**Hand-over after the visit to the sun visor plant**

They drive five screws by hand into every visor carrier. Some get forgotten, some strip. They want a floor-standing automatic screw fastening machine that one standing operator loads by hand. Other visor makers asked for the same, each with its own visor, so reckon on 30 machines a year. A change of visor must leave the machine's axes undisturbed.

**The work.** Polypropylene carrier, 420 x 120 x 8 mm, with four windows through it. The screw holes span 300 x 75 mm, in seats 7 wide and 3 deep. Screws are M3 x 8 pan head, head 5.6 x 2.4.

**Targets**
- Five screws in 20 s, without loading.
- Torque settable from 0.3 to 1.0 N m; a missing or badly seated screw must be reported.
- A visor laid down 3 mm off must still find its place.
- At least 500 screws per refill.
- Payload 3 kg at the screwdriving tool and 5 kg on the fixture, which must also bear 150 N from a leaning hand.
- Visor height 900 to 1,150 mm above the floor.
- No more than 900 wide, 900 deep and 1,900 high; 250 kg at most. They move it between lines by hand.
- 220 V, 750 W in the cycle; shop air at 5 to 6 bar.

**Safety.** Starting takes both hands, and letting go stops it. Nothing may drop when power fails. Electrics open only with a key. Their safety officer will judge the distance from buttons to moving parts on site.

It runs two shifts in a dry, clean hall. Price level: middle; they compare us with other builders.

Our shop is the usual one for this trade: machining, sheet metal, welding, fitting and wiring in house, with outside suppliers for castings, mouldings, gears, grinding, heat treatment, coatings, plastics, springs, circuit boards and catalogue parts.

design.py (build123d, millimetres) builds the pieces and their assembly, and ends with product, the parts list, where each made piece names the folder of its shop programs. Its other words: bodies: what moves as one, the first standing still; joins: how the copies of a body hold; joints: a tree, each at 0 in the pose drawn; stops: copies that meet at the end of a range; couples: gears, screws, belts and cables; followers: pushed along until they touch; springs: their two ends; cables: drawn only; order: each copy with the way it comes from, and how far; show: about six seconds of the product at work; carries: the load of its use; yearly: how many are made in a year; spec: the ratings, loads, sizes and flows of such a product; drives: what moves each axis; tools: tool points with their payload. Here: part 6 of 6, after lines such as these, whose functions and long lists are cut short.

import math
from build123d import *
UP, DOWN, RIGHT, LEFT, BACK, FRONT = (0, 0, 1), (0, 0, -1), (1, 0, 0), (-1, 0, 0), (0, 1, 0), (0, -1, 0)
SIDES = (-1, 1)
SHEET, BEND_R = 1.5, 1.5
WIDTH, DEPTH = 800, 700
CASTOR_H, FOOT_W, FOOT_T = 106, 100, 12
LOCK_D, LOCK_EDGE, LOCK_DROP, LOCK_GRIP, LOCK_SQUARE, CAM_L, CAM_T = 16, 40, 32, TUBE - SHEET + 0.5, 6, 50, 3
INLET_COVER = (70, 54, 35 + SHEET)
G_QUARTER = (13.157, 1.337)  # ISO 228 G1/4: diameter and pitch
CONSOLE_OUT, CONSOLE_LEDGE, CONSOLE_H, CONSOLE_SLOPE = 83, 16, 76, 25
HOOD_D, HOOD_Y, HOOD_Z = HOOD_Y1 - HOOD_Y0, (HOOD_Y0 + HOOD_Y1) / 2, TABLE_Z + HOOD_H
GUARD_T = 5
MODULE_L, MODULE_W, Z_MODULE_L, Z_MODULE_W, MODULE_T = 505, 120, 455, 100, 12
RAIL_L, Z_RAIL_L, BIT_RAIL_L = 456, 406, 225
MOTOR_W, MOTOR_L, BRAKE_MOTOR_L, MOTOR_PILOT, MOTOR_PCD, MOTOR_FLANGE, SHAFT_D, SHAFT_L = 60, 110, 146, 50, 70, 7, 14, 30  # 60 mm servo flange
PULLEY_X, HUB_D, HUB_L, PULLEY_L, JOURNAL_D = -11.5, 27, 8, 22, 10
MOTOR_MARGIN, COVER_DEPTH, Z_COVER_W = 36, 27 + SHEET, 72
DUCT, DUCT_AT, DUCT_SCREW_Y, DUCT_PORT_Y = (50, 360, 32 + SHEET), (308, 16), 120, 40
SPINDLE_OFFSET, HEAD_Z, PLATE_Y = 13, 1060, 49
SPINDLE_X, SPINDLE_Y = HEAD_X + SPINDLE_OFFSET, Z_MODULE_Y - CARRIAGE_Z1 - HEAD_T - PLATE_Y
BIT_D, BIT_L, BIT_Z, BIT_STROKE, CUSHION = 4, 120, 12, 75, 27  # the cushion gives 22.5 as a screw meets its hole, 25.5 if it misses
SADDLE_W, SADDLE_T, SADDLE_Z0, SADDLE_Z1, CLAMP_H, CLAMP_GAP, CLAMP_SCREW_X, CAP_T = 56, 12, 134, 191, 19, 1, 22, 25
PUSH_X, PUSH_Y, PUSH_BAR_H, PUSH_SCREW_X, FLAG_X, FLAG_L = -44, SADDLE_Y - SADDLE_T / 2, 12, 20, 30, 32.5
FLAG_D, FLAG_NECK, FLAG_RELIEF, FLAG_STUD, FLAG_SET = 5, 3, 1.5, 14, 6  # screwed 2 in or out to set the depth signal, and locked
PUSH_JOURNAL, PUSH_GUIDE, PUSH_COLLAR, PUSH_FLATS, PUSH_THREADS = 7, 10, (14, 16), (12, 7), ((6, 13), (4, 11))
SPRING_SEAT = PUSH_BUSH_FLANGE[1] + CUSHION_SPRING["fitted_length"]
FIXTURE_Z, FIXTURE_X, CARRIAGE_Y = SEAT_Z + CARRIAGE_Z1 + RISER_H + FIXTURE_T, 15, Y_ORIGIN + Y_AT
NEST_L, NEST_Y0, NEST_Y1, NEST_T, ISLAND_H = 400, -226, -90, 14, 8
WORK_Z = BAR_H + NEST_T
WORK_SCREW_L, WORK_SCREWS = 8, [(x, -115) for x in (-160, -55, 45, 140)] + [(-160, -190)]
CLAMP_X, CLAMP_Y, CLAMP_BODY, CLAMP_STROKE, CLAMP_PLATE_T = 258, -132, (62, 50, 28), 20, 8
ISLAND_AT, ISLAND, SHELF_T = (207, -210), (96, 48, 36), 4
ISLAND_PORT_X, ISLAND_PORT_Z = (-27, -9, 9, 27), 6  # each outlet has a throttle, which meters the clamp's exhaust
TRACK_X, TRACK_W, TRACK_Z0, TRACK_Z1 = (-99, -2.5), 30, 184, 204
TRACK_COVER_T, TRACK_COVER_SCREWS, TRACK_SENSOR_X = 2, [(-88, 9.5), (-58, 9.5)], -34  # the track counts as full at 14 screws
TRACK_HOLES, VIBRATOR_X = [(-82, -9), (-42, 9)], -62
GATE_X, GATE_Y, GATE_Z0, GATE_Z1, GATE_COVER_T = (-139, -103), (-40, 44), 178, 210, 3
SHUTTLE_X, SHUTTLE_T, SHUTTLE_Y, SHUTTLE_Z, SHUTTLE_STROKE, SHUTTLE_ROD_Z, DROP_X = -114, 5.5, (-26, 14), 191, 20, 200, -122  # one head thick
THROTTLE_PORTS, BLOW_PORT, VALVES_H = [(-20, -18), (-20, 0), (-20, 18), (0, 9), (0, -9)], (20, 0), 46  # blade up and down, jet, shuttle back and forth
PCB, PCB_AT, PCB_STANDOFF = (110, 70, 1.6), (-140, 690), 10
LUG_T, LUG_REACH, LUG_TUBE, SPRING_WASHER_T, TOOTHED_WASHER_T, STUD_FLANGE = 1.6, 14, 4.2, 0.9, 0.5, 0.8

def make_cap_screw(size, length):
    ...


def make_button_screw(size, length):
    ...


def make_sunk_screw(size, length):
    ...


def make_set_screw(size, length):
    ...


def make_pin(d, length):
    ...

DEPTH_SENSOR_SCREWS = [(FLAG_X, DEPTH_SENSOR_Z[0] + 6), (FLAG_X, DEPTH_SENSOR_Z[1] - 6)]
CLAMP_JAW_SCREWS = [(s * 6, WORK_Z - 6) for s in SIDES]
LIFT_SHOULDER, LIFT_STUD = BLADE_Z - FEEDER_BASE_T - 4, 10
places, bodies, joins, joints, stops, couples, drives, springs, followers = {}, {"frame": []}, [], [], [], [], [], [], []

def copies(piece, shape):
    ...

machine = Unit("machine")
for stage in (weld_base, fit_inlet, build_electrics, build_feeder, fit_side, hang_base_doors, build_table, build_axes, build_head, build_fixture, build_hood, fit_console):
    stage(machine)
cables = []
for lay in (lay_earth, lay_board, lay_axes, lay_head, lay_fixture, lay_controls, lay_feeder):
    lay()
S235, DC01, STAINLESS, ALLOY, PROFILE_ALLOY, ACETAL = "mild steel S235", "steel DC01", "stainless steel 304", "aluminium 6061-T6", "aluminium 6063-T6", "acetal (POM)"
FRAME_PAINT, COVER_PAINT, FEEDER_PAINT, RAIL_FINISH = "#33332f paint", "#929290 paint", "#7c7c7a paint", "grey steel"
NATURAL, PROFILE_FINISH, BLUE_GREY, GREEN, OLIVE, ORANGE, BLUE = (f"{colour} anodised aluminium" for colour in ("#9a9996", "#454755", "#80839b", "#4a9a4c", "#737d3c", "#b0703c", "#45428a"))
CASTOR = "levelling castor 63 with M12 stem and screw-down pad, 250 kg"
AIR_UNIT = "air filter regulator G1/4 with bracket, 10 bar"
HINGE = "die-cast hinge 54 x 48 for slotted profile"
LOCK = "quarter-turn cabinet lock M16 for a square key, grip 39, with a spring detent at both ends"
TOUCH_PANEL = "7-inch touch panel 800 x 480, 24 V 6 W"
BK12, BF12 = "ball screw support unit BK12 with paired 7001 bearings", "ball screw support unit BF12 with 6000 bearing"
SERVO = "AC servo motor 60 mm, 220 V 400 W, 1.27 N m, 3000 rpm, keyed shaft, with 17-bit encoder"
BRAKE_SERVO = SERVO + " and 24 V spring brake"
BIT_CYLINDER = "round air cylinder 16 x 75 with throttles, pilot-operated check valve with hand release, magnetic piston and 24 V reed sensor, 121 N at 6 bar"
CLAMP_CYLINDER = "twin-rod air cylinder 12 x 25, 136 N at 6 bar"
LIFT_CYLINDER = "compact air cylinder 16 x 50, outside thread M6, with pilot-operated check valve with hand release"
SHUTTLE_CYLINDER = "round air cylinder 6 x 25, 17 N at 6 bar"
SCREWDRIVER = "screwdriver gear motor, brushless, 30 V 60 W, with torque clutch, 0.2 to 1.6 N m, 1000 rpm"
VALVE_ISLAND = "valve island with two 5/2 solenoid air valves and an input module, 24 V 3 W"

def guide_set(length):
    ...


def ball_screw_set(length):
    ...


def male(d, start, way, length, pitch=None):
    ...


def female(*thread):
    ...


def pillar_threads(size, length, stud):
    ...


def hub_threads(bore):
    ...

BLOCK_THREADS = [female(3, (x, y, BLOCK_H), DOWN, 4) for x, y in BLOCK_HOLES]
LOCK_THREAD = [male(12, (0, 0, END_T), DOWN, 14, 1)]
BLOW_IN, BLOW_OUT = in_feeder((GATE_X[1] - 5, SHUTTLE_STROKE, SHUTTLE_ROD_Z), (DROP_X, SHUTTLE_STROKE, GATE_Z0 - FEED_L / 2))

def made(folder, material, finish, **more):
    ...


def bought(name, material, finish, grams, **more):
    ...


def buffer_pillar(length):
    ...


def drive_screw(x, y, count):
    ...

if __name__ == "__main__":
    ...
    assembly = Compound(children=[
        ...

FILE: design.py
        *copies("Button screw M8x20", make_button_screw(8, 20)),  # Button screw M8x20
        *copies("Button screw M8x50", make_button_screw(8, 50)),  # Button screw M8x50
        *copies("Cap screw M3x12", make_cap_screw(3, 12)),  # Cap screw M3x12
        *copies("Cap screw M3x20", make_cap_screw(3, 20)),  # Cap screw M3x20
        *copies("Cap screw M3x25", make_cap_screw(3, 25)),  # Cap screw M3x25
        *copies("Cap screw M4x12", make_cap_screw(4, 12)),  # Cap screw M4x12
        *copies("Cap screw M4x14", make_cap_screw(4, 14)),  # Cap screw M4x14
        *copies("Cap screw M4x16", make_cap_screw(4, 16)),  # Cap screw M4x16
        *copies("Cap screw M4x20", make_cap_screw(4, 20)),  # Cap screw M4x20
        *copies("Cap screw M4x30", make_cap_screw(4, 30)),  # Cap screw M4x30
        *copies("Cap screw M5x16", make_cap_screw(5, 16)),  # Cap screw M5x16
        *copies("Cap screw M5x25", make_cap_screw(5, 25)),  # Cap screw M5x25
        *copies("Cap screw M5x55", make_cap_screw(5, 55)),  # Cap screw M5x55
        *copies("Cap screw M5x65", make_cap_screw(5, 65)),  # Cap screw M5x65
        *copies("Cap screw M6x16", make_cap_screw(6, 16)),  # Cap screw M6x16
        *copies("Cap screw M6x20", make_cap_screw(6, 20)),  # Cap screw M6x20
        *copies("Cap screw M6x40", make_cap_screw(6, 40)),  # Cap screw M6x40
        *copies("Cap screw M8x25", make_cap_screw(8, 25)),  # Cap screw M8x25
        *copies("Cap screw M8x30", make_cap_screw(8, 30)),  # Cap screw M8x30
        *copies("Dowel 4x12", make_pin(4, 12)),  # Dowel 4x12
        *copies("Dowel 4x32", make_pin(4, 32)),  # Dowel 4x32
        *copies("Dowel 5x20", make_pin(5, 20)),  # Dowel 5x20
        *copies("Set screw M4x6", make_set_screw(4, 6)),  # Set screw M4x6
        *copies("Set screw M4x16", make_set_screw(4, 16)),  # Set screw M4x16
        *copies("Sunk screw M4x20", make_sunk_screw(4, 20)),  # Sunk screw M4x20
        *copies("Sunk screw M5x40", make_sunk_screw(5, 40)),  # Sunk screw M5x40
        *copies("Sunk screw M6x20", make_sunk_screw(6, 20)),  # Sunk screw M6x20
    ])

product = {
    "name": "Automatic screw fastening machine",
    "yearly": 30,
    "pieces": {
        "Base post": made("base_post", S235, FRAME_PAINT),
        "Door sill": made("door_sill", S235, FRAME_PAINT),
        "Door header": made("door_header", S235, FRAME_PAINT),
        "Table rail": made("table_rail", S235, FRAME_PAINT),
        "Side rail": made("side_rail", S235, FRAME_PAINT),
        "Bearer": made("bearer", S235, FRAME_PAINT),
        "Upright": made("upright", S235, FRAME_PAINT),
        "Foot plate": made("foot_plate", S235, FRAME_PAINT),
        "Pivot bush": made("pivot_bush", S235, FRAME_PAINT),
        "Table bush": made("table_bush", S235, FRAME_PAINT),
        "Floor": made("floor", DC01, "#a9a8a4 paint"),
        "Side frame": made("side_frame", DC01, FRAME_PAINT),
        "Console": made("console", DC01, "#55544f paint"),
        "Console end": made("console_end", DC01, "#55544f paint"),
        "Button plate": made("button_plate", STAINLESS, "stainless steel"),
        "Table": made("table", S235, "#807d79 paint"),
        "Door frame": made("door_frame", DC01, FRAME_PAINT),
        "Door pane": made("door_pane", "acrylic", "clear"),
        "Rear door pane": made("rear_door_pane", "acrylic", "clear"),
        "Door striker": made("door_striker", DC01, "zinc steel"),
        "Side door frame": made("side_door_frame", DC01, FRAME_PAINT),
        "Side door pane": made("side_door_pane", "acrylic", "clear"),
        "Side pane": made("side_pane", "PC V0", "clear"),
        "Recess back": made("recess_back", "PC V0", "clear"),
        "Recess side": made("recess_side", "PC V0", "clear"),
        "Recess shelf": made("recess_shelf", "PC V0", "clear"),
        "Inlet box": made("inlet_box", DC01, "#55544f paint"),
        "Inlet foot": made("inlet_foot", S235, FRAME_PAINT),
        "Inlet cover": made("inlet_cover", DC01, "zinc steel"),
        "Air bracket": made("air_bracket", S235, FRAME_PAINT),
        "Hood post": made("hood_post", PROFILE_ALLOY, PROFILE_FINISH),
        "Hood cross rail": made("hood_cross_rail", PROFILE_ALLOY, PROFILE_FINISH),
        "Hood side rail": made("hood_side_rail", PROFILE_ALLOY, PROFILE_FINISH),
        "Hood rear sill": made("hood_rear_sill", PROFILE_ALLOY, PROFILE_FINISH),
        "Hood side sill": made("hood_side_sill", PROFILE_ALLOY, PROFILE_FINISH),
        "Hood left side": made("hood_side", "acrylic", "clear grey"),
        "Hood right side": made("hood_side", "acrylic", "#c4c4c4 plastic"),
        "Roof": made("roof", "acrylic", "clear grey"),
        "Hood door": made("hood_door", "acrylic", "#8c8d90 plastic"),
        "Screen box": made("screen_box", DC01, COVER_PAINT),
        "Screen back": made("screen_back", DC01, COVER_PAINT),
        "Loom bracket": made("loom_bracket", DC01, "zinc steel"),
        "Duct": made("duct", DC01, "#807d79 paint"),
        "Gantry post": made("gantry_post", ALLOY, BLUE_GREY),
        "Tie bar": made("tie_bar", ALLOY, NATURAL),
        "Module base": made("module_base", ALLOY, GREEN),
        "Z base": made("z_base", ALLOY, NATURAL),
        "Module motor plate": made("motor_plate", ALLOY, NATURAL),
        "Z motor plate": made("z_motor_plate", ALLOY, NATURAL),
        "X end plate": made("x_end_plate", ALLOY, NATURAL),
        "Y end plate": made("y_end_plate", ALLOY, PROFILE_FINISH),
        "Z end plate": made("z_end_plate", ALLOY, NATURAL),
        "Carriage": made("carriage", ALLOY, NATURAL),
        "Limit vane": made("limit_vane", DC01, "zinc steel"),
        "X side sheet": made("x_side_sheet", DC01, COVER_PAINT),
        "Y side sheet": made("y_side_sheet", DC01, "#c4c4c2 paint"),
        "Z left sheet": made("z_left_sheet", DC01, "#c4c4c2 paint"),
        "Z right sheet": made("z_right_sheet", DC01, "#c4c4c2 paint"),
        "Top strip": made("top_strip", DC01, FRAME_PAINT),
        "Module belt cover": made("belt_cover", DC01, COVER_PAINT),
        "Z belt cover": made("z_belt_cover", DC01, COVER_PAINT),
        "Mast": made("mast", ALLOY, NATURAL),
        "Cable anchor": made("cable_anchor", DC01, COVER_PAINT),
        "Head plate": made("head_plate", ALLOY, OLIVE),
        "Saddle": made("saddle", ALLOY, ORANGE),
        "Clamp cap": made("clamp_cap", ALLOY, ORANGE),
        "Push bar": made("push_bar", ALLOY, OLIVE, threads=[female(4, (FLAG_X, PUSH_Y, SADDLE_Z0), DOWN, PUSH_BAR_H)]),
        "Push rod": made("push_rod", "stainless steel 303", "stainless steel", threads=[female(6, (0, 0, SPRING_SEAT + PUSH_COLLAR[1]), DOWN, 13)]),
        "Flag pin": made("flag_pin", "stainless steel 303", "stainless steel", threads=[male(4, (0, 0, FLAG_RELIEF), UP, FLAG_STUD - FLAG_RELIEF)]),
        "Cushion spring": made("cushion_spring", "spring steel", "#b5ae18 paint"),
        "Cylinder bracket": made("cylinder_bracket", ALLOY, BLUE_GREY),
        "Nose holder": made("nose_holder", ALLOY, BLUE_GREY),
        "Bit bush": made("bit_bush", "phosphor bronze", "bronze"),
        "Nose": made("nose", "alloy steel 42CrMo4", "grey steel"),
        "Feed tube": made("feed_tube", STAINLESS, "stainless steel"),
        "Nose jaw": made("nose_jaw", "tool steel O1", "grey steel"),
        "Jaw spring": made("jaw_spring", "spring steel", "blackened steel"),
        "Fixture plate": made("fixture_plate", ALLOY, BLUE_GREY),
        "Riser": made("riser", ALLOY, NATURAL),
        "Wide bar": made("wide_bar", ALLOY, NATURAL),
        "Narrow bar": made("narrow_bar", ALLOY, NATURAL),
        "Nest": made("nest", ACETAL, "#5c5b57 plastic"),
        "Front guide": made("front_guide", ALLOY, NATURAL),
        "Locator": made("locator", ACETAL, "#8a8985 plastic"),
        "Clamp riser": made("clamp_riser", ALLOY, NATURAL),
        "Clamp jaw": made("clamp_jaw", ACETAL, "#5c5b57 plastic"),
        "Finger stand": made("finger_stand", ALLOY, BLUE),
        "Back stop": made("back_stop", ALLOY, BLUE),
        "Sensor stand": made("sensor_stand", ALLOY, NATURAL),
        "Valve shelf": made("valve_shelf", ALLOY, NATURAL),
        "Feeder base": made("feeder_base", ALLOY, NATURAL),
        "Feeder shell": made("feeder_shell", DC01, FEEDER_PAINT),
        "Feeder side": made("feeder_side", DC01, FEEDER_PAINT),
        "Feeder tie": made("feeder_tie", ALLOY, NATURAL),
        "Feeder lid": made("feeder_lid", "ABS", "#80807e plastic"),
        "Feeder hatch": made("feeder_hatch", "ABS", "#7c7c7a plastic"),
        "Feeder deck": made("feeder_deck", ALLOY, NATURAL),
        "Vibrator shim": made("vibrator_shim", STAINLESS, "stainless steel"),
        "Hopper wall": made("hopper_wall", STAINLESS, "stainless steel"),
        "Hopper back": made("hopper_back", STAINLESS, "stainless steel"),
        "Hopper chute": made("hopper_chute", STAINLESS, "stainless steel"),
        "Lift blade": made("lift_blade", "alloy steel 42CrMo4", "blackened steel"),
        "Track": made("track", "tool steel O1", "ground steel"),
        "Track cover": made("track_cover", STAINLESS, "stainless steel"),
        "Escapement": made("escapement", "brass C360", "brass"),
        "Escapement cover": made("escapement_cover", STAINLESS, "stainless steel"),
        "Shuttle": made("shuttle", "alloy steel 42CrMo4", "blackened steel"),
        "Electrical board": made("electrical_board", "phenolic laminate", "#a8612c plastic"),
        "Interface board": made("interface_board", "FR4", "green plastic"),
        "Castor body": bought(CASTOR, "aluminium", "#55565a paint", 620, threads=[male(12, (0, 0, CASTOR_H), UP, FOOT_T + 3)]),
        "Castor ring": bought(CASTOR, "aluminium", "#70738a paint", 280),
        "Castor pad": bought(CASTOR, "steel", "#3a3a3a paint", 220),
        "Castor wheel": bought(CASTOR, "PA6", "#444444 plastic", 100),
        "Mains inlet": bought("IEC appliance inlet C14, 250 V 10 A, screwed", "PA6", "black plastic", 12),
        "Air unit": bought(AIR_UNIT, "aluminium", "#8b8b96 paint", 330, threads=[*(female(G_QUARTER[0], (0, s * 21, 0), (0, -s, 0), 10, G_QUARTER[1]) for s in SIDES), female(10, (31, 0, -8), LEFT, 8, 1)]),
        "Air fitting": bought("push-in pneumatic fitting G1/4, 8 mm tube, straight, 10 bar", "brass", "nickel", 23, threads=[male(G_QUARTER[0], (0, 0, 0), DOWN, 7, G_QUARTER[1])]),
        "Earth lug": bought("bare ring terminal 2.5 mm2, M4", "copper, tinned", "tin", 1.2),
        "Spring washer": bought("spring lock washer M4, DIN 127 B, 4.1 x 7.6 x 0.9", "zinc steel", "zinc steel", 0.2),
        "Toothed washer": bought("serrated lock washer M4, DIN 6798 A, 4.3 x 8 x 0.5", "zinc steel", "zinc steel", 0.1),
        "Earth stud": bought("weld stud M4 x 10, stainless", STAINLESS, "stainless steel", 1.1, threads=[male(4, (0, 0, STUD_FLANGE), UP, 10 - STUD_FLANGE)]),
        "Air gauge": bought("dial gauge 40 for air, 10 bar, rear stem M10 x 1", "steel", "#5b5e78 paint", 60, threads=[male(10, (0, 0, 0), DOWN, 7, 1)]),
        "Start button": bought("flush push button 22 mm, 24 V, 1 NO + 1 NC", "PA6", "#9a9a96 plastic", 25, threads=[male(22, (0, 0, 0), DOWN, 16, 1)]),
        "Amber button": bought("lit flush push button 22 mm, 24 V, 1 NO", "PA6", "#a8612c plastic", 25, threads=[male(22, (0, 0, 0), DOWN, 16, 1)]),
        "Signal lamp": bought("LED signal lamp with buzzer 16 mm, 24 V 0.5 W", "PA6", "#a8612c plastic", 12, threads=[male(16, (0, 0, 0), DOWN, 16, 1)]),
        "Stop button": bought("short-body emergency stop switch, 30 mm mushroom, two NC contacts, 24 V 3 A", "PA6", "#a8321e plastic", 40, threads=[male(22, (0, 0, 0), DOWN, 16, 1)]),
        "Button nut": bought("panel nut M22 x 1", "PA6", "black plastic", 3, threads=[female(22, (0, 0, 0), UP, 5, 1)]),
        "Lamp nut": bought("panel nut M16 x 1", "PA6", "black plastic", 2, threads=[female(16, (0, 0, 0), UP, 5, 1)]),
        "Power switch": bought("lit rocker switch 33 x 25, cut-out 30 x 22, 2-pole, 250 V 16 A", "PA6", "#a8612c plastic", 14),
        "Door pull": bought("small pull knob 9 x 11 with M4 stud", "steel", "blackened steel", 4, threads=[male(4, (0, 0, 0), DOWN, 8)]),
        "Door lock": bought(LOCK, "zinc", "black paint", 34, threads=[male(LOCK_D, (0, 0, 0), DOWN, LOCK_GRIP - 1, 1)]),
        "Lock core": bought(LOCK, "zinc", "chrome", 20, threads=[female(4, (0, 0, 0.2 - LOCK_GRIP - CAM_T), UP, 7.8)]),
        "Lock cam": bought("straight cam 50 for a quarter-turn lock", "steel", "zinc steel", 23),
        "Door lock nut": bought("panel nut M16 x 1", "PA6", "black plastic", 2, threads=[female(LOCK_D, (0, 0, 0), UP, 5, 1)]),

        "Floor catch": bought("double-door magnetic stop 46 x 36, 60 N", "PA6", "#55544f plastic", 30),
        "Pivot washer": bought("nylon spacer washer 6.2 x 14 x 3", "PA6", "black plastic", 0.4),
        "Pivot screw": bought("shoulder screw 6 x 6, M5, 12.9", "steel", "blackened steel", 5, threads=[male(5, (0, 0, 0), DOWN, 9.5)]),
        "Lower pivot screw": bought("shoulder screw 6 x 5, M5, 12.9", "steel", "blackened steel", 5, threads=[male(5, (0, 0, 0), DOWN, 9.5)]),
        "Slot nut": bought("hammer nut for profile 40, slot 8, M5, steel", "steel", "zinc steel", 4, threads=[female(5, (0, 0, 2.2), DOWN, 7.2)]),
        "Earth slot nut": bought("serrated earthing hammer nut for profile 40, slot 8, M4, steel", "steel", "zinc steel", 4, threads=[female(4, (0, 0, 2.2), DOWN, 7.2)]),
        "Hinge fixed leaf": bought(HINGE, "zinc", "black paint", 30),
        "Hinge door leaf": bought(HINGE, "zinc", "black paint", 30),
        "Door catch": bought("magnetic catch 46 x 22 for slotted profile, 30 N, with two safety reed contacts, 24 V", "PA6", "black plastic", 18),
        "Striker": bought("self-adhesive steel striker 30 x 14 for a magnetic catch", "steel", "zinc steel", 3),
        "Screen": bought(TOUCH_PANEL, "ABS", "#484848 plastic", 480),
        "Screen glass": bought(TOUCH_PANEL, "glass", "#8e8e8e plastic", 80),
        "Screen clip": bought("panel clip with jack screw for a touch panel", "steel", "zinc steel", 6),
        "Table grommet": bought("split multi-cable grommet with strain relief membrane for a 76 mm hole, 10 mm panel", "rubber", "black rubber", 20),
        "Port grommet": bought("rubber grommet for a 30 mm hole, 10 mm panel", "rubber", "black rubber", 5),
        "Loom grommet": bought("split multi-cable grommet with strain relief membrane for a 76 mm hole, 1.5 mm panel", "rubber", "black rubber", 14),
        "Twin grommet": bought("two-cable grommet with strain relief membrane for a 24 mm hole, 1.5 mm panel", "rubber", "black rubber", 3),
        "Header grommet": bought("long rubber sleeve grommet for a 24 mm hole through 40 mm", "rubber", "black rubber", 8),
        "Cable clip": bought("P-clip for cables of 5 to 6 mm, M4", "PA6", "black plastic", 1),
        "Edge clip": bought("edge clip with cable tie for a 6 mm edge", "PA6", "black plastic", 1),
        "Hose joiner": bought("rubber joining sleeve for 8 mm tube with two spring band clips", "rubber", "black rubber", 4),
        "Jaw pin": bought("slotted spring pin 2 x 20, ISO 8752", "spring steel", "blackened steel", 0.3),
        "Sheet grommet": bought("rubber grommet for a 24 mm hole, 1.5 mm panel", "rubber", "black rubber", 2),
        "Mast grommet": bought("rubber grommet for a 14 mm hole, 6 mm panel", "rubber", "black rubber", 1.5),
        "Module rail": bought(guide_set(RAIL_L), "bearing steel", RAIL_FINISH, 483),
        "Module block": bought(guide_set(RAIL_L), "bearing steel", "ground steel", 53, threads=BLOCK_THREADS),
        "Module wipers": bought(guide_set(RAIL_L), "acetal (POM)", "#c8500f plastic", 6),
        "Z rail": bought(guide_set(Z_RAIL_L), "bearing steel", RAIL_FINISH, 424),
        "Z block": bought(guide_set(Z_RAIL_L), "bearing steel", "ground steel", 53, threads=BLOCK_THREADS),
        "Z wipers": bought(guide_set(Z_RAIL_L), "acetal (POM)", "#c8500f plastic", 6),
        "Bit rail": bought(guide_set(BIT_RAIL_L), "bearing steel", RAIL_FINISH, 239),
        "Bit block": bought(guide_set(BIT_RAIL_L), "bearing steel", "ground steel", 53, threads=BLOCK_THREADS),
        "Bit wipers": bought(guide_set(BIT_RAIL_L), "acetal (POM)", "#c8500f plastic", 6),
        "Module ball screw": bought(ball_screw_set(MODULE_L), "bearing steel", "grey steel", 740, threads=LOCK_THREAD),
        "Module ball nut": bought(ball_screw_set(MODULE_L), "bearing steel", "grey steel", 190),
        "Z ball screw": bought(ball_screw_set(Z_MODULE_L), "bearing steel", "grey steel", 665, threads=LOCK_THREAD),
        "Z ball nut": bought(ball_screw_set(Z_MODULE_L), "bearing steel", "grey steel", 190),
        "Fixed support": bought(BK12, "steel", "blackened steel", 290),
        "Fixed bearing outer": bought(BK12, "bearing steel", "ground steel", 32),
        "Fixed bearing inner": bought(BK12, "bearing steel", "ground steel", 22),
        "Lock nut": bought("square bearing lock nut M12 x 1", "steel", "blackened steel", 15, threads=[female(12, (0, 0, 0), UP, 8, 1)]),
        "Floating support": bought(BF12, "steel", "blackened steel", 260),
        "Floating bearing outer": bought(BF12, "bearing steel", "ground steel", 13),
        "Floating bearing inner": bought(BF12, "bearing steel", "ground steel", 6),
        "Shaft circlip": bought("shaft circlip DIN 471 10 x 1, groove 9.6 x 1.1", "spring steel", "blackened steel", 0.4),
        "Servo motor": bought(SERVO, "aluminium", "#363636 paint", 950),
        "Servo rotor": bought(SERVO, "steel", "ground steel", 350),
        "Brake servo motor": bought(BRAKE_SERVO, "aluminium", "#363636 paint", 1400),
        "Brake servo rotor": bought(BRAKE_SERVO, "steel", "ground steel", 350),
        "Screw pulley": bought("timing pulley HTD 5M, 24 teeth, 9 mm belt, bore 10 with keyway", "aluminium", "aluminium", 48, threads=hub_threads(JOURNAL_D)),
        "Motor pulley": bought("timing pulley HTD 5M, 24 teeth, 9 mm belt, bore 14 with keyway", "aluminium", "aluminium", 44, threads=hub_threads(SHAFT_D)),
        "Screw key": bought("parallel key DIN6885 A 3 x 3 x 16, steel C45", "steel C45", "bright steel", 1.1),
        "Motor key": bought("parallel key DIN6885 A 5 x 5 x 16, steel C45", "steel C45", "bright steel", 2.9),
        "Module belt": bought("timing belt round-tooth 5 mm, 9 wide, endless, 350 long, 70 teeth", "rubber", "black rubber", 11, flexible=True),
        "Z belt": bought("timing belt round-tooth 5 mm, 9 wide, endless, 300 long, 60 teeth", "rubber", "black rubber", 9, flexible=True),
        "Buffer": bought("polyurethane bumper 16 x 20, 90 Shore A, on a steel plate with M5 stud", "TPU", "black rubber", 9, threads=[male(5, (0, 0, 0), DOWN, 8)]),
        "Buffer pillar M5x15": buffer_pillar(15),
        "Buffer pillar M5x20": buffer_pillar(20),
        "Buffer pillar M5x40": buffer_pillar(40),
        "Buffer pillar M5x60": buffer_pillar(60),
        "Buffer pillar M5x75": buffer_pillar(75),
        "Buffer pillar M5x120": buffer_pillar(120),
        "Limit switch": bought("flat inductive proximity sensor 8 x 25, 24 V, NPN", "PBT-GF30", "black plastic", 3),
        "Cover pillar": bought("hexagon standoff M4 x 27, male and female", "steel", "zinc steel", 8, threads=pillar_threads(4, COVER_DEPTH - SHEET, 8)),
        "Duct pillar": bought("hexagon standoff M4 x 32, male and female", "steel", "zinc steel", 10, threads=pillar_threads(4, DUCT[2] - SHEET, 8)),
        "Board pillar": bought("hexagon standoff M3 x 10, male and female", "brass", "brass", 2, threads=pillar_threads(3, PCB_STANDOFF, 6)),
        "Inlet pillar": bought("hexagon standoff M3 x 35, female both ends", "brass", "brass", 6, threads=[female(3, (0, 0, 0), UP, INLET_COVER[2] - SHEET)]),
        "Head valve": bought("5/2 solenoid air valve M5, spring return, with a sensor junction, 24 V 2.5 W", "aluminium", "#8a8a8a paint", 120),
        "Bit cylinder": bought(BIT_CYLINDER, "stainless steel 304", "#9a9ba6 paint", 110, threads=[male(16, (0, 0, 0), DOWN, 17, 1.5)]),
        "Bit piston": bought(BIT_CYLINDER, "stainless steel 304", "chrome", 38, threads=[male(6, (0, 0, -22), DOWN, 16)]),
        "Bit switch": bought(BIT_CYLINDER, "PBT-GF30", "black plastic", 3),
        "Push bush": bought("flanged polymer plain bearing 8 x 10 x 12, flange 15 x 1, dry running", "acetal (POM)", "#55585c plastic", 0.6),
        "Stop collar": bought("thick steel washer 4.3 x 14 x 3", "steel", "blackened steel", 3.3),
        "Cylinder nut": bought("cylinder nose nut M16 x 1.5", "steel", "zinc steel", 8, threads=[female(16, (0, 0, 0), UP, 5, 1.5)]),
        "Screwdriver": bought(SCREWDRIVER, "ABS", "#4d4a8e plastic", 320),
        "Torque cover": bought(SCREWDRIVER, "ABS", "#262626 plastic", 30),
        "Driver spindle": bought(SCREWDRIVER, "steel", "blackened steel", 62),
        "Bit": bought("screwdriver bit PH1, 4 x 120", "tool steel", "bright steel", 11),
        "Depth sensor": bought("inductive ring sensor, 7 mm bore, 24 V, NPN", "PBT-GF30", "black plastic", 25, threads=[female(3, (x, PLATE_Y, z), FRONT, 8) for x, z in DEPTH_SENSOR_SCREWS]),
        "Screw sensor": bought("clip-on inductive ring sensor for an 8 mm hose, 24 V, NPN", "PBT-GF30", "black plastic", 6),
        "Clamp cylinder": bought(CLAMP_CYLINDER, "aluminium", "#c8c8c6 paint", 210),
        "Clamp slide": bought(CLAMP_CYLINDER, "steel", "grey steel", 70, threads=[female(4, (3, y, z), RIGHT, CLAMP_PLATE_T) for y, z in CLAMP_JAW_SCREWS]),
        "Clamp switch": bought("clip-in reed sensor for a 4 mm cylinder groove, 24 V", "PBT-GF30", "black plastic", 1),
        "Part sensor": bought("diffuse photoelectric sensor M8 x 1, 24 V, NPN", "stainless steel 304", "nickel", 18, threads=[male(8, (0, 0, 0), DOWN, 18, 1)]),
        "Valve island": bought(VALVE_ISLAND, "aluminium", "#77766f paint", 260, threads=[female(5, (x, ISLAND[1] / 2, ISLAND_PORT_Z), FRONT, 6) for x in ISLAND_PORT_X]),
        "Silencers": bought(VALVE_ISLAND, "HDPE", "black plastic", 4),
        "Sun visor": bought("sun visor carrier, the customer's moulding", "PP", "#565a1c plastic", 240, prop=True),
        "Feeder foot": bought("rubber foot 25 x 10 with M6 stud", "rubber", "black rubber", 12, threads=[male(6, (0, 0, 0), DOWN, 8)]),
        "Feeder plug": bought("blanking plug for a 44 mm hole, with a grip", "TPE", "#8a8a88 plastic", 6),
        "Lift cylinder": bought(LIFT_CYLINDER, "aluminium", "aluminium", 145, threads=[female(4, (s * 10, s * 10, 0), UP, 8) for s in SIDES]),
        "Lift piston": bought(LIFT_CYLINDER, "stainless steel 304", "chrome", 40, threads=[male(6, (0, 0, LIFT_SHOULDER), UP, LIFT_STUD)]),
        "Shuttle cylinder": bought(SHUTTLE_CYLINDER, "stainless steel 304", "stainless steel", 28, threads=[male(6, (0, 0, 0), DOWN, 8)]),
        "Shuttle piston": bought(SHUTTLE_CYLINDER, "stainless steel 304", "chrome", 4.5, threads=[male(3, (0, 0, GATE_Y[0] - SHUTTLE_Y[0] + 4), DOWN, 10)]),
        "Blow fitting": bought("push-in fitting M5 for 4 mm tube", "brass", "nickel", 4, threads=[male(5, (0, 0, 0), DOWN, 4)]),
        "Clearing jet": bought("bulkhead air nozzle M5 with a 1.2 mm side jet, for 4 mm tube", "brass", "nickel", 6, threads=[male(5, (0, 0, 0), DOWN, 8)]),
        "Throttle": bought("one-way air flow control M5 with a needle and lock nut, for 4 mm tube", "brass", "nickel", 11, threads=[male(5, (0, 0, 0), DOWN, 4)]),
        "Blow regulator": bought("miniature air pressure regulator M5, 0.5 to 7 bar, for 4 mm tube", "aluminium", "aluminium", 18, threads=[male(5, (0, 0, 0), DOWN, 4)]),
        "Track sensor": bought("inductive proximity sensor M5 x 0.5, range 1.5 mm, 24 V, NPN", "stainless steel 304", "nickel", 4, threads=[male(5, (0, 0, 0), DOWN, TRACK_COVER_T, 0.5)]),
        "Track spacer": bought("steel spacer 4.3 x 8 x 3", "steel", "zinc steel", 0.8),
        "Thumb screw": bought("knurled screw M4 x 10 with a 12 mm head and a nylon locking patch", "steel", "zinc steel", 4.4, threads=[male(4, (0, 0, 0), DOWN, 10)]),
        "Vibrator": bought("linear vibratory drive, 24 V 12 W", "steel", "#5a6a5a paint", 750, threads=[female(4, (x, y, TRACK_Z0), DOWN, 10) for x, y in TRACK_HOLES]),
        "Feeder control": bought("vibration controller with blow timer, inputs for run, send and track full, and a ready output, 24 V 1 A", "ABS", "#d8d4c4 plastic", 220),
        "Feeder valves": bought("manifold of three solenoid air valves M5, spring return, 24 V 2.5 W each", "aluminium", "aluminium", 380, threads=[female(5, (x, y, VALVES_H), DOWN, 6) for x, y in (*THROTTLE_PORTS, BLOW_PORT)]),
        "DIN rail": bought("DIN rail 35 x 7.5, 380 long", "steel", "zinc steel", 135),
        "PLC": bought("PLC, 24 V 10 W, 24 inputs, 16 outputs, three pulse axes", "ABS V0", "#3c3f44 plastic", 550),
        "Safety relay": bought("two-channel safety relay with stop, door, two-hand (type IIIC) and feedback inputs, instant and delayed safe outputs, 24 V 3 W", "ABS V0", "#d8b818 plastic", 290),
        "Control supply": bought("DIN rail power supply 220 V to 24 V 5 A 120 W, short-circuit proof, IP20", "ABS V0", "#8c9096 plastic", 600),
        "Terminal row": bought("row of ten DIN rail terminals 2.5 mm2 with earth terminal, IP20", "PA6", "#9a9a94 plastic", 90),
        "Earth bar": bought("row of sixteen earth terminals 2.5 mm2 that clamp on their rail, IP20", "PA6", "#7a9a20 plastic", 190),
        "Brake relay": bought("relay module, coil 24 V 0.5 W, contact 24 V 6 A with varistor, IP20", "PA6", "#d0d0cc plastic", 60),
        "Contactor": bought("contactor 3-pole 250 V 12 A with mirror contact, coil 24 V 3 W, IP20", "PA6", "#d0d0cc plastic", 340),
        "Mains filter": bought("DIN rail mains filter 250 V 10 A, IP20", "PA6", "#b0b0b0 plastic", 280),
        "Breaker": bought("miniature circuit breaker 2-pole C10, 250 V, IP20", "PA6", "#e4e4e0 plastic", 220),
        "Servo drive": bought("AC servo drive 220 V 400 W, 2.8 A, 8.4 A peak, with two-channel safe torque off, limit inputs and brake output, IP20", "ABS V0", "#2c2e32 plastic", 800),
        "Driver supply": bought("screwdriver controller 220 V to 30 V 2 A", "ABS V0", "black plastic", 420),
        "Dump valve": bought("3/2 solenoid dump valve G1/4 with pressure switch and three outlets, 24 V 3 W", "aluminium", "aluminium", 420),
        "Nut M4": {"bought": "ISO4032 M4", "finish": "blackened steel"},
        "Nut M5": {"bought": "ISO4032 M5", "finish": "blackened steel"},
        "Thin nut M6": {"bought": "ISO4035 M6"},
        "Washer M4": {"bought": "ISO7089 M4"},
        "Washer M5": {"bought": "ISO7089 M5"},
        "Thin nut M3": {"bought": "ISO4035 M3"},
        "Locking nut M4": {"bought": "ISO10511 M4"},
        "Locking nut M5": {"bought": "ISO7040 M5"},
        "Clinch nut M3": {"bought": "CLINCH M3"},
        "Gland": {"bought": "GLAND M12"},
        "Gland nut": {"bought": "ISO4035 M12x1.5"},
        "Motor gland": {"bought": "GLAND M16"},
        "Motor gland nut": {"bought": "ISO4035 M16x1.5"},
        "Washer M8": {"bought": "ISO7089 M8"},
        "Button screw M3x6": {"bought": "ISO7380 M3x6", "finish": "blackened steel"},
        "Button screw M3x8": {"bought": "ISO7380 M3x8", "finish": "blackened steel"},
        "Button screw M3x12": {"bought": "ISO7380 M3x12", "finish": "blackened steel"},
        "Button screw M4x8": {"bought": "ISO7380 M4x8", "finish": "blackened steel"},
        "Button screw M4x10": {"bought": "ISO7380 M4x10", "finish": "blackened steel"},
        "Button screw M4x12": {"bought": "ISO7380 M4x12", "finish": "blackened steel"},
        "Button screw M4x16": {"bought": "ISO7380 M4x16", "finish": "blackened steel"},
        "Button screw M4x20": {"bought": "ISO7380 M4x20", "finish": "blackened steel"},
        "Button screw M5x12": {"bought": "ISO7380 M5x12", "finish": "blackened steel"},
        "Button screw M5x16": {"bought": "ISO7380 M5x16", "finish": "blackened steel"},
        "Button screw M5x45": {"bought": "ISO7380 M5x45", "finish": "blackened steel"},
        "Button screw M8x20": {"bought": "ISO7380 M8x20", "finish": "blackened steel"},
        "Button screw M8x50": {"bought": "ISO7380 M8x50", "finish": "blackened steel"},
        "Cap screw M3x12": {"bought": "ISO4762 M3x12", "finish": "blackened steel"},
        "Cap screw M3x20": {"bought": "ISO4762 M3x20", "finish": "blackened steel"},
        "Cap screw M3x25": {"bought": "ISO4762 M3x25", "finish": "blackened steel"},
        "Cap screw M4x12": {"bought": "ISO4762 M4x12", "finish": "blackened steel"},
        "Cap screw M4x14": {"bought": "ISO4762 M4x14", "finish": "blackened steel"},
        "Cap screw M4x16": {"bought": "ISO4762 M4x16", "finish": "blackened steel"},
        "Cap screw M4x20": {"bought": "ISO4762 M4x20", "finish": "blackened steel"},
        "Cap screw M4x30": {"bought": "ISO4762 M4x30", "finish": "blackened steel"},
        "Cap screw M5x16": {"bought": "ISO4762 M5x16", "finish": "blackened steel"},
        "Cap screw M5x25": {"bought": "ISO4762 M5x25", "finish": "blackened steel"},
        "Cap screw M5x55": {"bought": "ISO4762 M5x55", "finish": "blackened steel"},
        "Cap screw M5x65": {"bought": "ISO4762 M5x65", "finish": "blackened steel"},
        "Cap screw M6x16": {"bought": "ISO4762 M6x16", "finish": "blackened steel"},
        "Cap screw M6x20": {"bought": "ISO4762 M6x20", "finish": "blackened steel"},
        "Cap screw M6x40": {"bought": "ISO4762 M6x40", "finish": "blackened steel"},
        "Cap screw M8x25": {"bought": "ISO4762 M8x25", "finish": "blackened steel"},
        "Cap screw M8x30": {"bought": "ISO4762 M8x30", "finish": "blackened steel"},
        "Dowel 4x12": {"bought": "ISO2338 4x12"},
        "Dowel 4x32": {"bought": "ISO2338 4x32"},
        "Dowel 5x20": {"bought": "ISO2338 5x20"},
        "Set screw M4x6": {"bought": "ISO4026 M4x6", "finish": "blackened steel"},
        "Set screw M4x16": {"bought": "ISO4026 M4x16", "finish": "blackened steel"},
        "Sunk screw M4x20": {"bought": "ISO10642 M4x20", "finish": "blackened steel"},
        "Sunk screw M5x40": {"bought": "ISO10642 M5x40", "finish": "blackened steel"},
        "Sunk screw M6x20": {"bought": "ISO10642 M6x20", "finish": "blackened steel"},
    },
    "bodies": bodies,
    "joins": joins,
    "joints": joints,
    "stops": stops,
    "couples": couples,
    "followers": followers,
    "springs": springs,
    "drives": drives,
    "tools": [
        {"on": "Bit-1", "at": [SPINDLE_X, SPINDLE_Y, HEAD_Z + BIT_Z], "payload_kg": 3},
        {"on": "Nest-1", "at": [FIXTURE_X, (NEST_Y0 + NEST_Y1) / 2, FIXTURE_Z + WORK_Z], "payload_kg": 5},
    ],
    # 220 V, 10 A: inlet > breaker C10 > power switch > filter > control supply and contactor.
    # All mains terminals are finger-safe (IP20) behind locked doors; the inlet's and the power switch's lie under screwed steel covers.
    # Earth: inlet > earth bar on the lower rail > a lead each to floor and frame, table, hood with loom bracket, button plate, Z module, upper rail,
    # filter, both supplies and the three drives; each motor from its drive, by a core of its cable.
    # 220 V behind the contactor (12 A): three servo drives (2.8 A, 8.4 A peak each at the motor) and the screwdriver's controller.
    # 24 V, 5 A from the control supply, by the terminal row: PLC and screen 0.8 A, safety circuit with valves and brake 0.9 A, interface board 1.1 A (fuse 2 A).
    # 30 V, 2 A from the screwdriver's controller: the spindle, by its five-core lead over the mast.
    # X, Y and Z motors: drives 1, 2 and 3, each by a motor cable (4 x 0.75 mm2) and an encoder cable; pulses and alarms by a cable to the PLC.
    # Z brake: 24 V from a delayed contact of the safety relay > the brake relay, worked by the Z drive > two more cores of the Z motor cable.
    # Either contact closes it, within 20 ms by the varistor, in which the head sinks 0.4.
    # Limit switches: to the limit inputs of their own drives, which brake at peak torque; Z's by the head valve's junction and the board.
    # Stop button (two NC) and hood door contacts: the safety relay, which drops the contactor, the dump valve and all that the start buttons release;
    # it arms only if the contactor's mirror contact has closed.
    # Start buttons (NO and NC each): the relay's two-hand input. Letting go of one cuts the 24 V of head and clamp valves and the screwdriver's enable
    # and brakes the drives (30 ms to rest); after 50 ms both channels of their safe torque off and the Z brake drop. The PLC has no part in this.
    # Amber buttons, lamp and pressure switch: PLC.
    # Interface board: outputs to head valve, clamp valves, feeder "run" and feeder "send one screw".
    # Depth ring, screw sensor and the bit cylinder's switch: by the head valve's junction; part sensor and clamp switches: by the valve island's; on through the board to the PLC.
    # The PLC asks for a screw only with the bit drawn in, drives only once it has passed the screw sensor, and counts it good if the clutch trips at depth.
    # Track sensor: the feeder's controller, which rests the blade and reports "ready" while the track is full.
    # Air, 5 bar: air unit > dump valve > head valve, valve island and feeder valves > throttles and blow regulator. The hose takes screws from the escapement to the nose.
    # Without current the head valve and the blade's valve feed the lifting ports and vent the lowering ones, so that the check valves shut.
    "cables": cables,
    "order": machine.steps,
    "show": [
        {"move": {"Z": 90, "left clamp": CLAMP_STROKE, "right clamp": CLAMP_STROKE}, "seconds": 0.5},
        *drive_screw(*WORK_SCREWS[3], 1),
        *drive_screw(*WORK_SCREWS[1], 2),
        *drive_screw(*WORK_SCREWS[4], 3),
        {"move": {"X": 0, "Y": 0}, "seconds": 0.7},
        {"move": {"Z": 0, "left clamp": 0, "right clamp": 0}, "seconds": 0.4},
    ],
    "carries": [{"on": ["Nest-1"], "newtons": 150}],
    "spec": {
        "size": [WIDTH, DEPTH + CONSOLE_OUT, HOOD_Z + GUARD_T],
        "grams": 200000,
        "volts": 220,
        "watts": 750,  # in a cycle; about 1400 while all axes speed up
        # Blow air behind the blow regulator, through the escapement; all other air stays in bought tubes, valves and cylinders.
        "flows": [{"of": "air", "bar": 1, "in": list(BLOW_IN), "out": list(BLOW_OUT), "open": {"shuttle": SHUTTLE_STROKE}, "bore": 2.5}],
    },
}
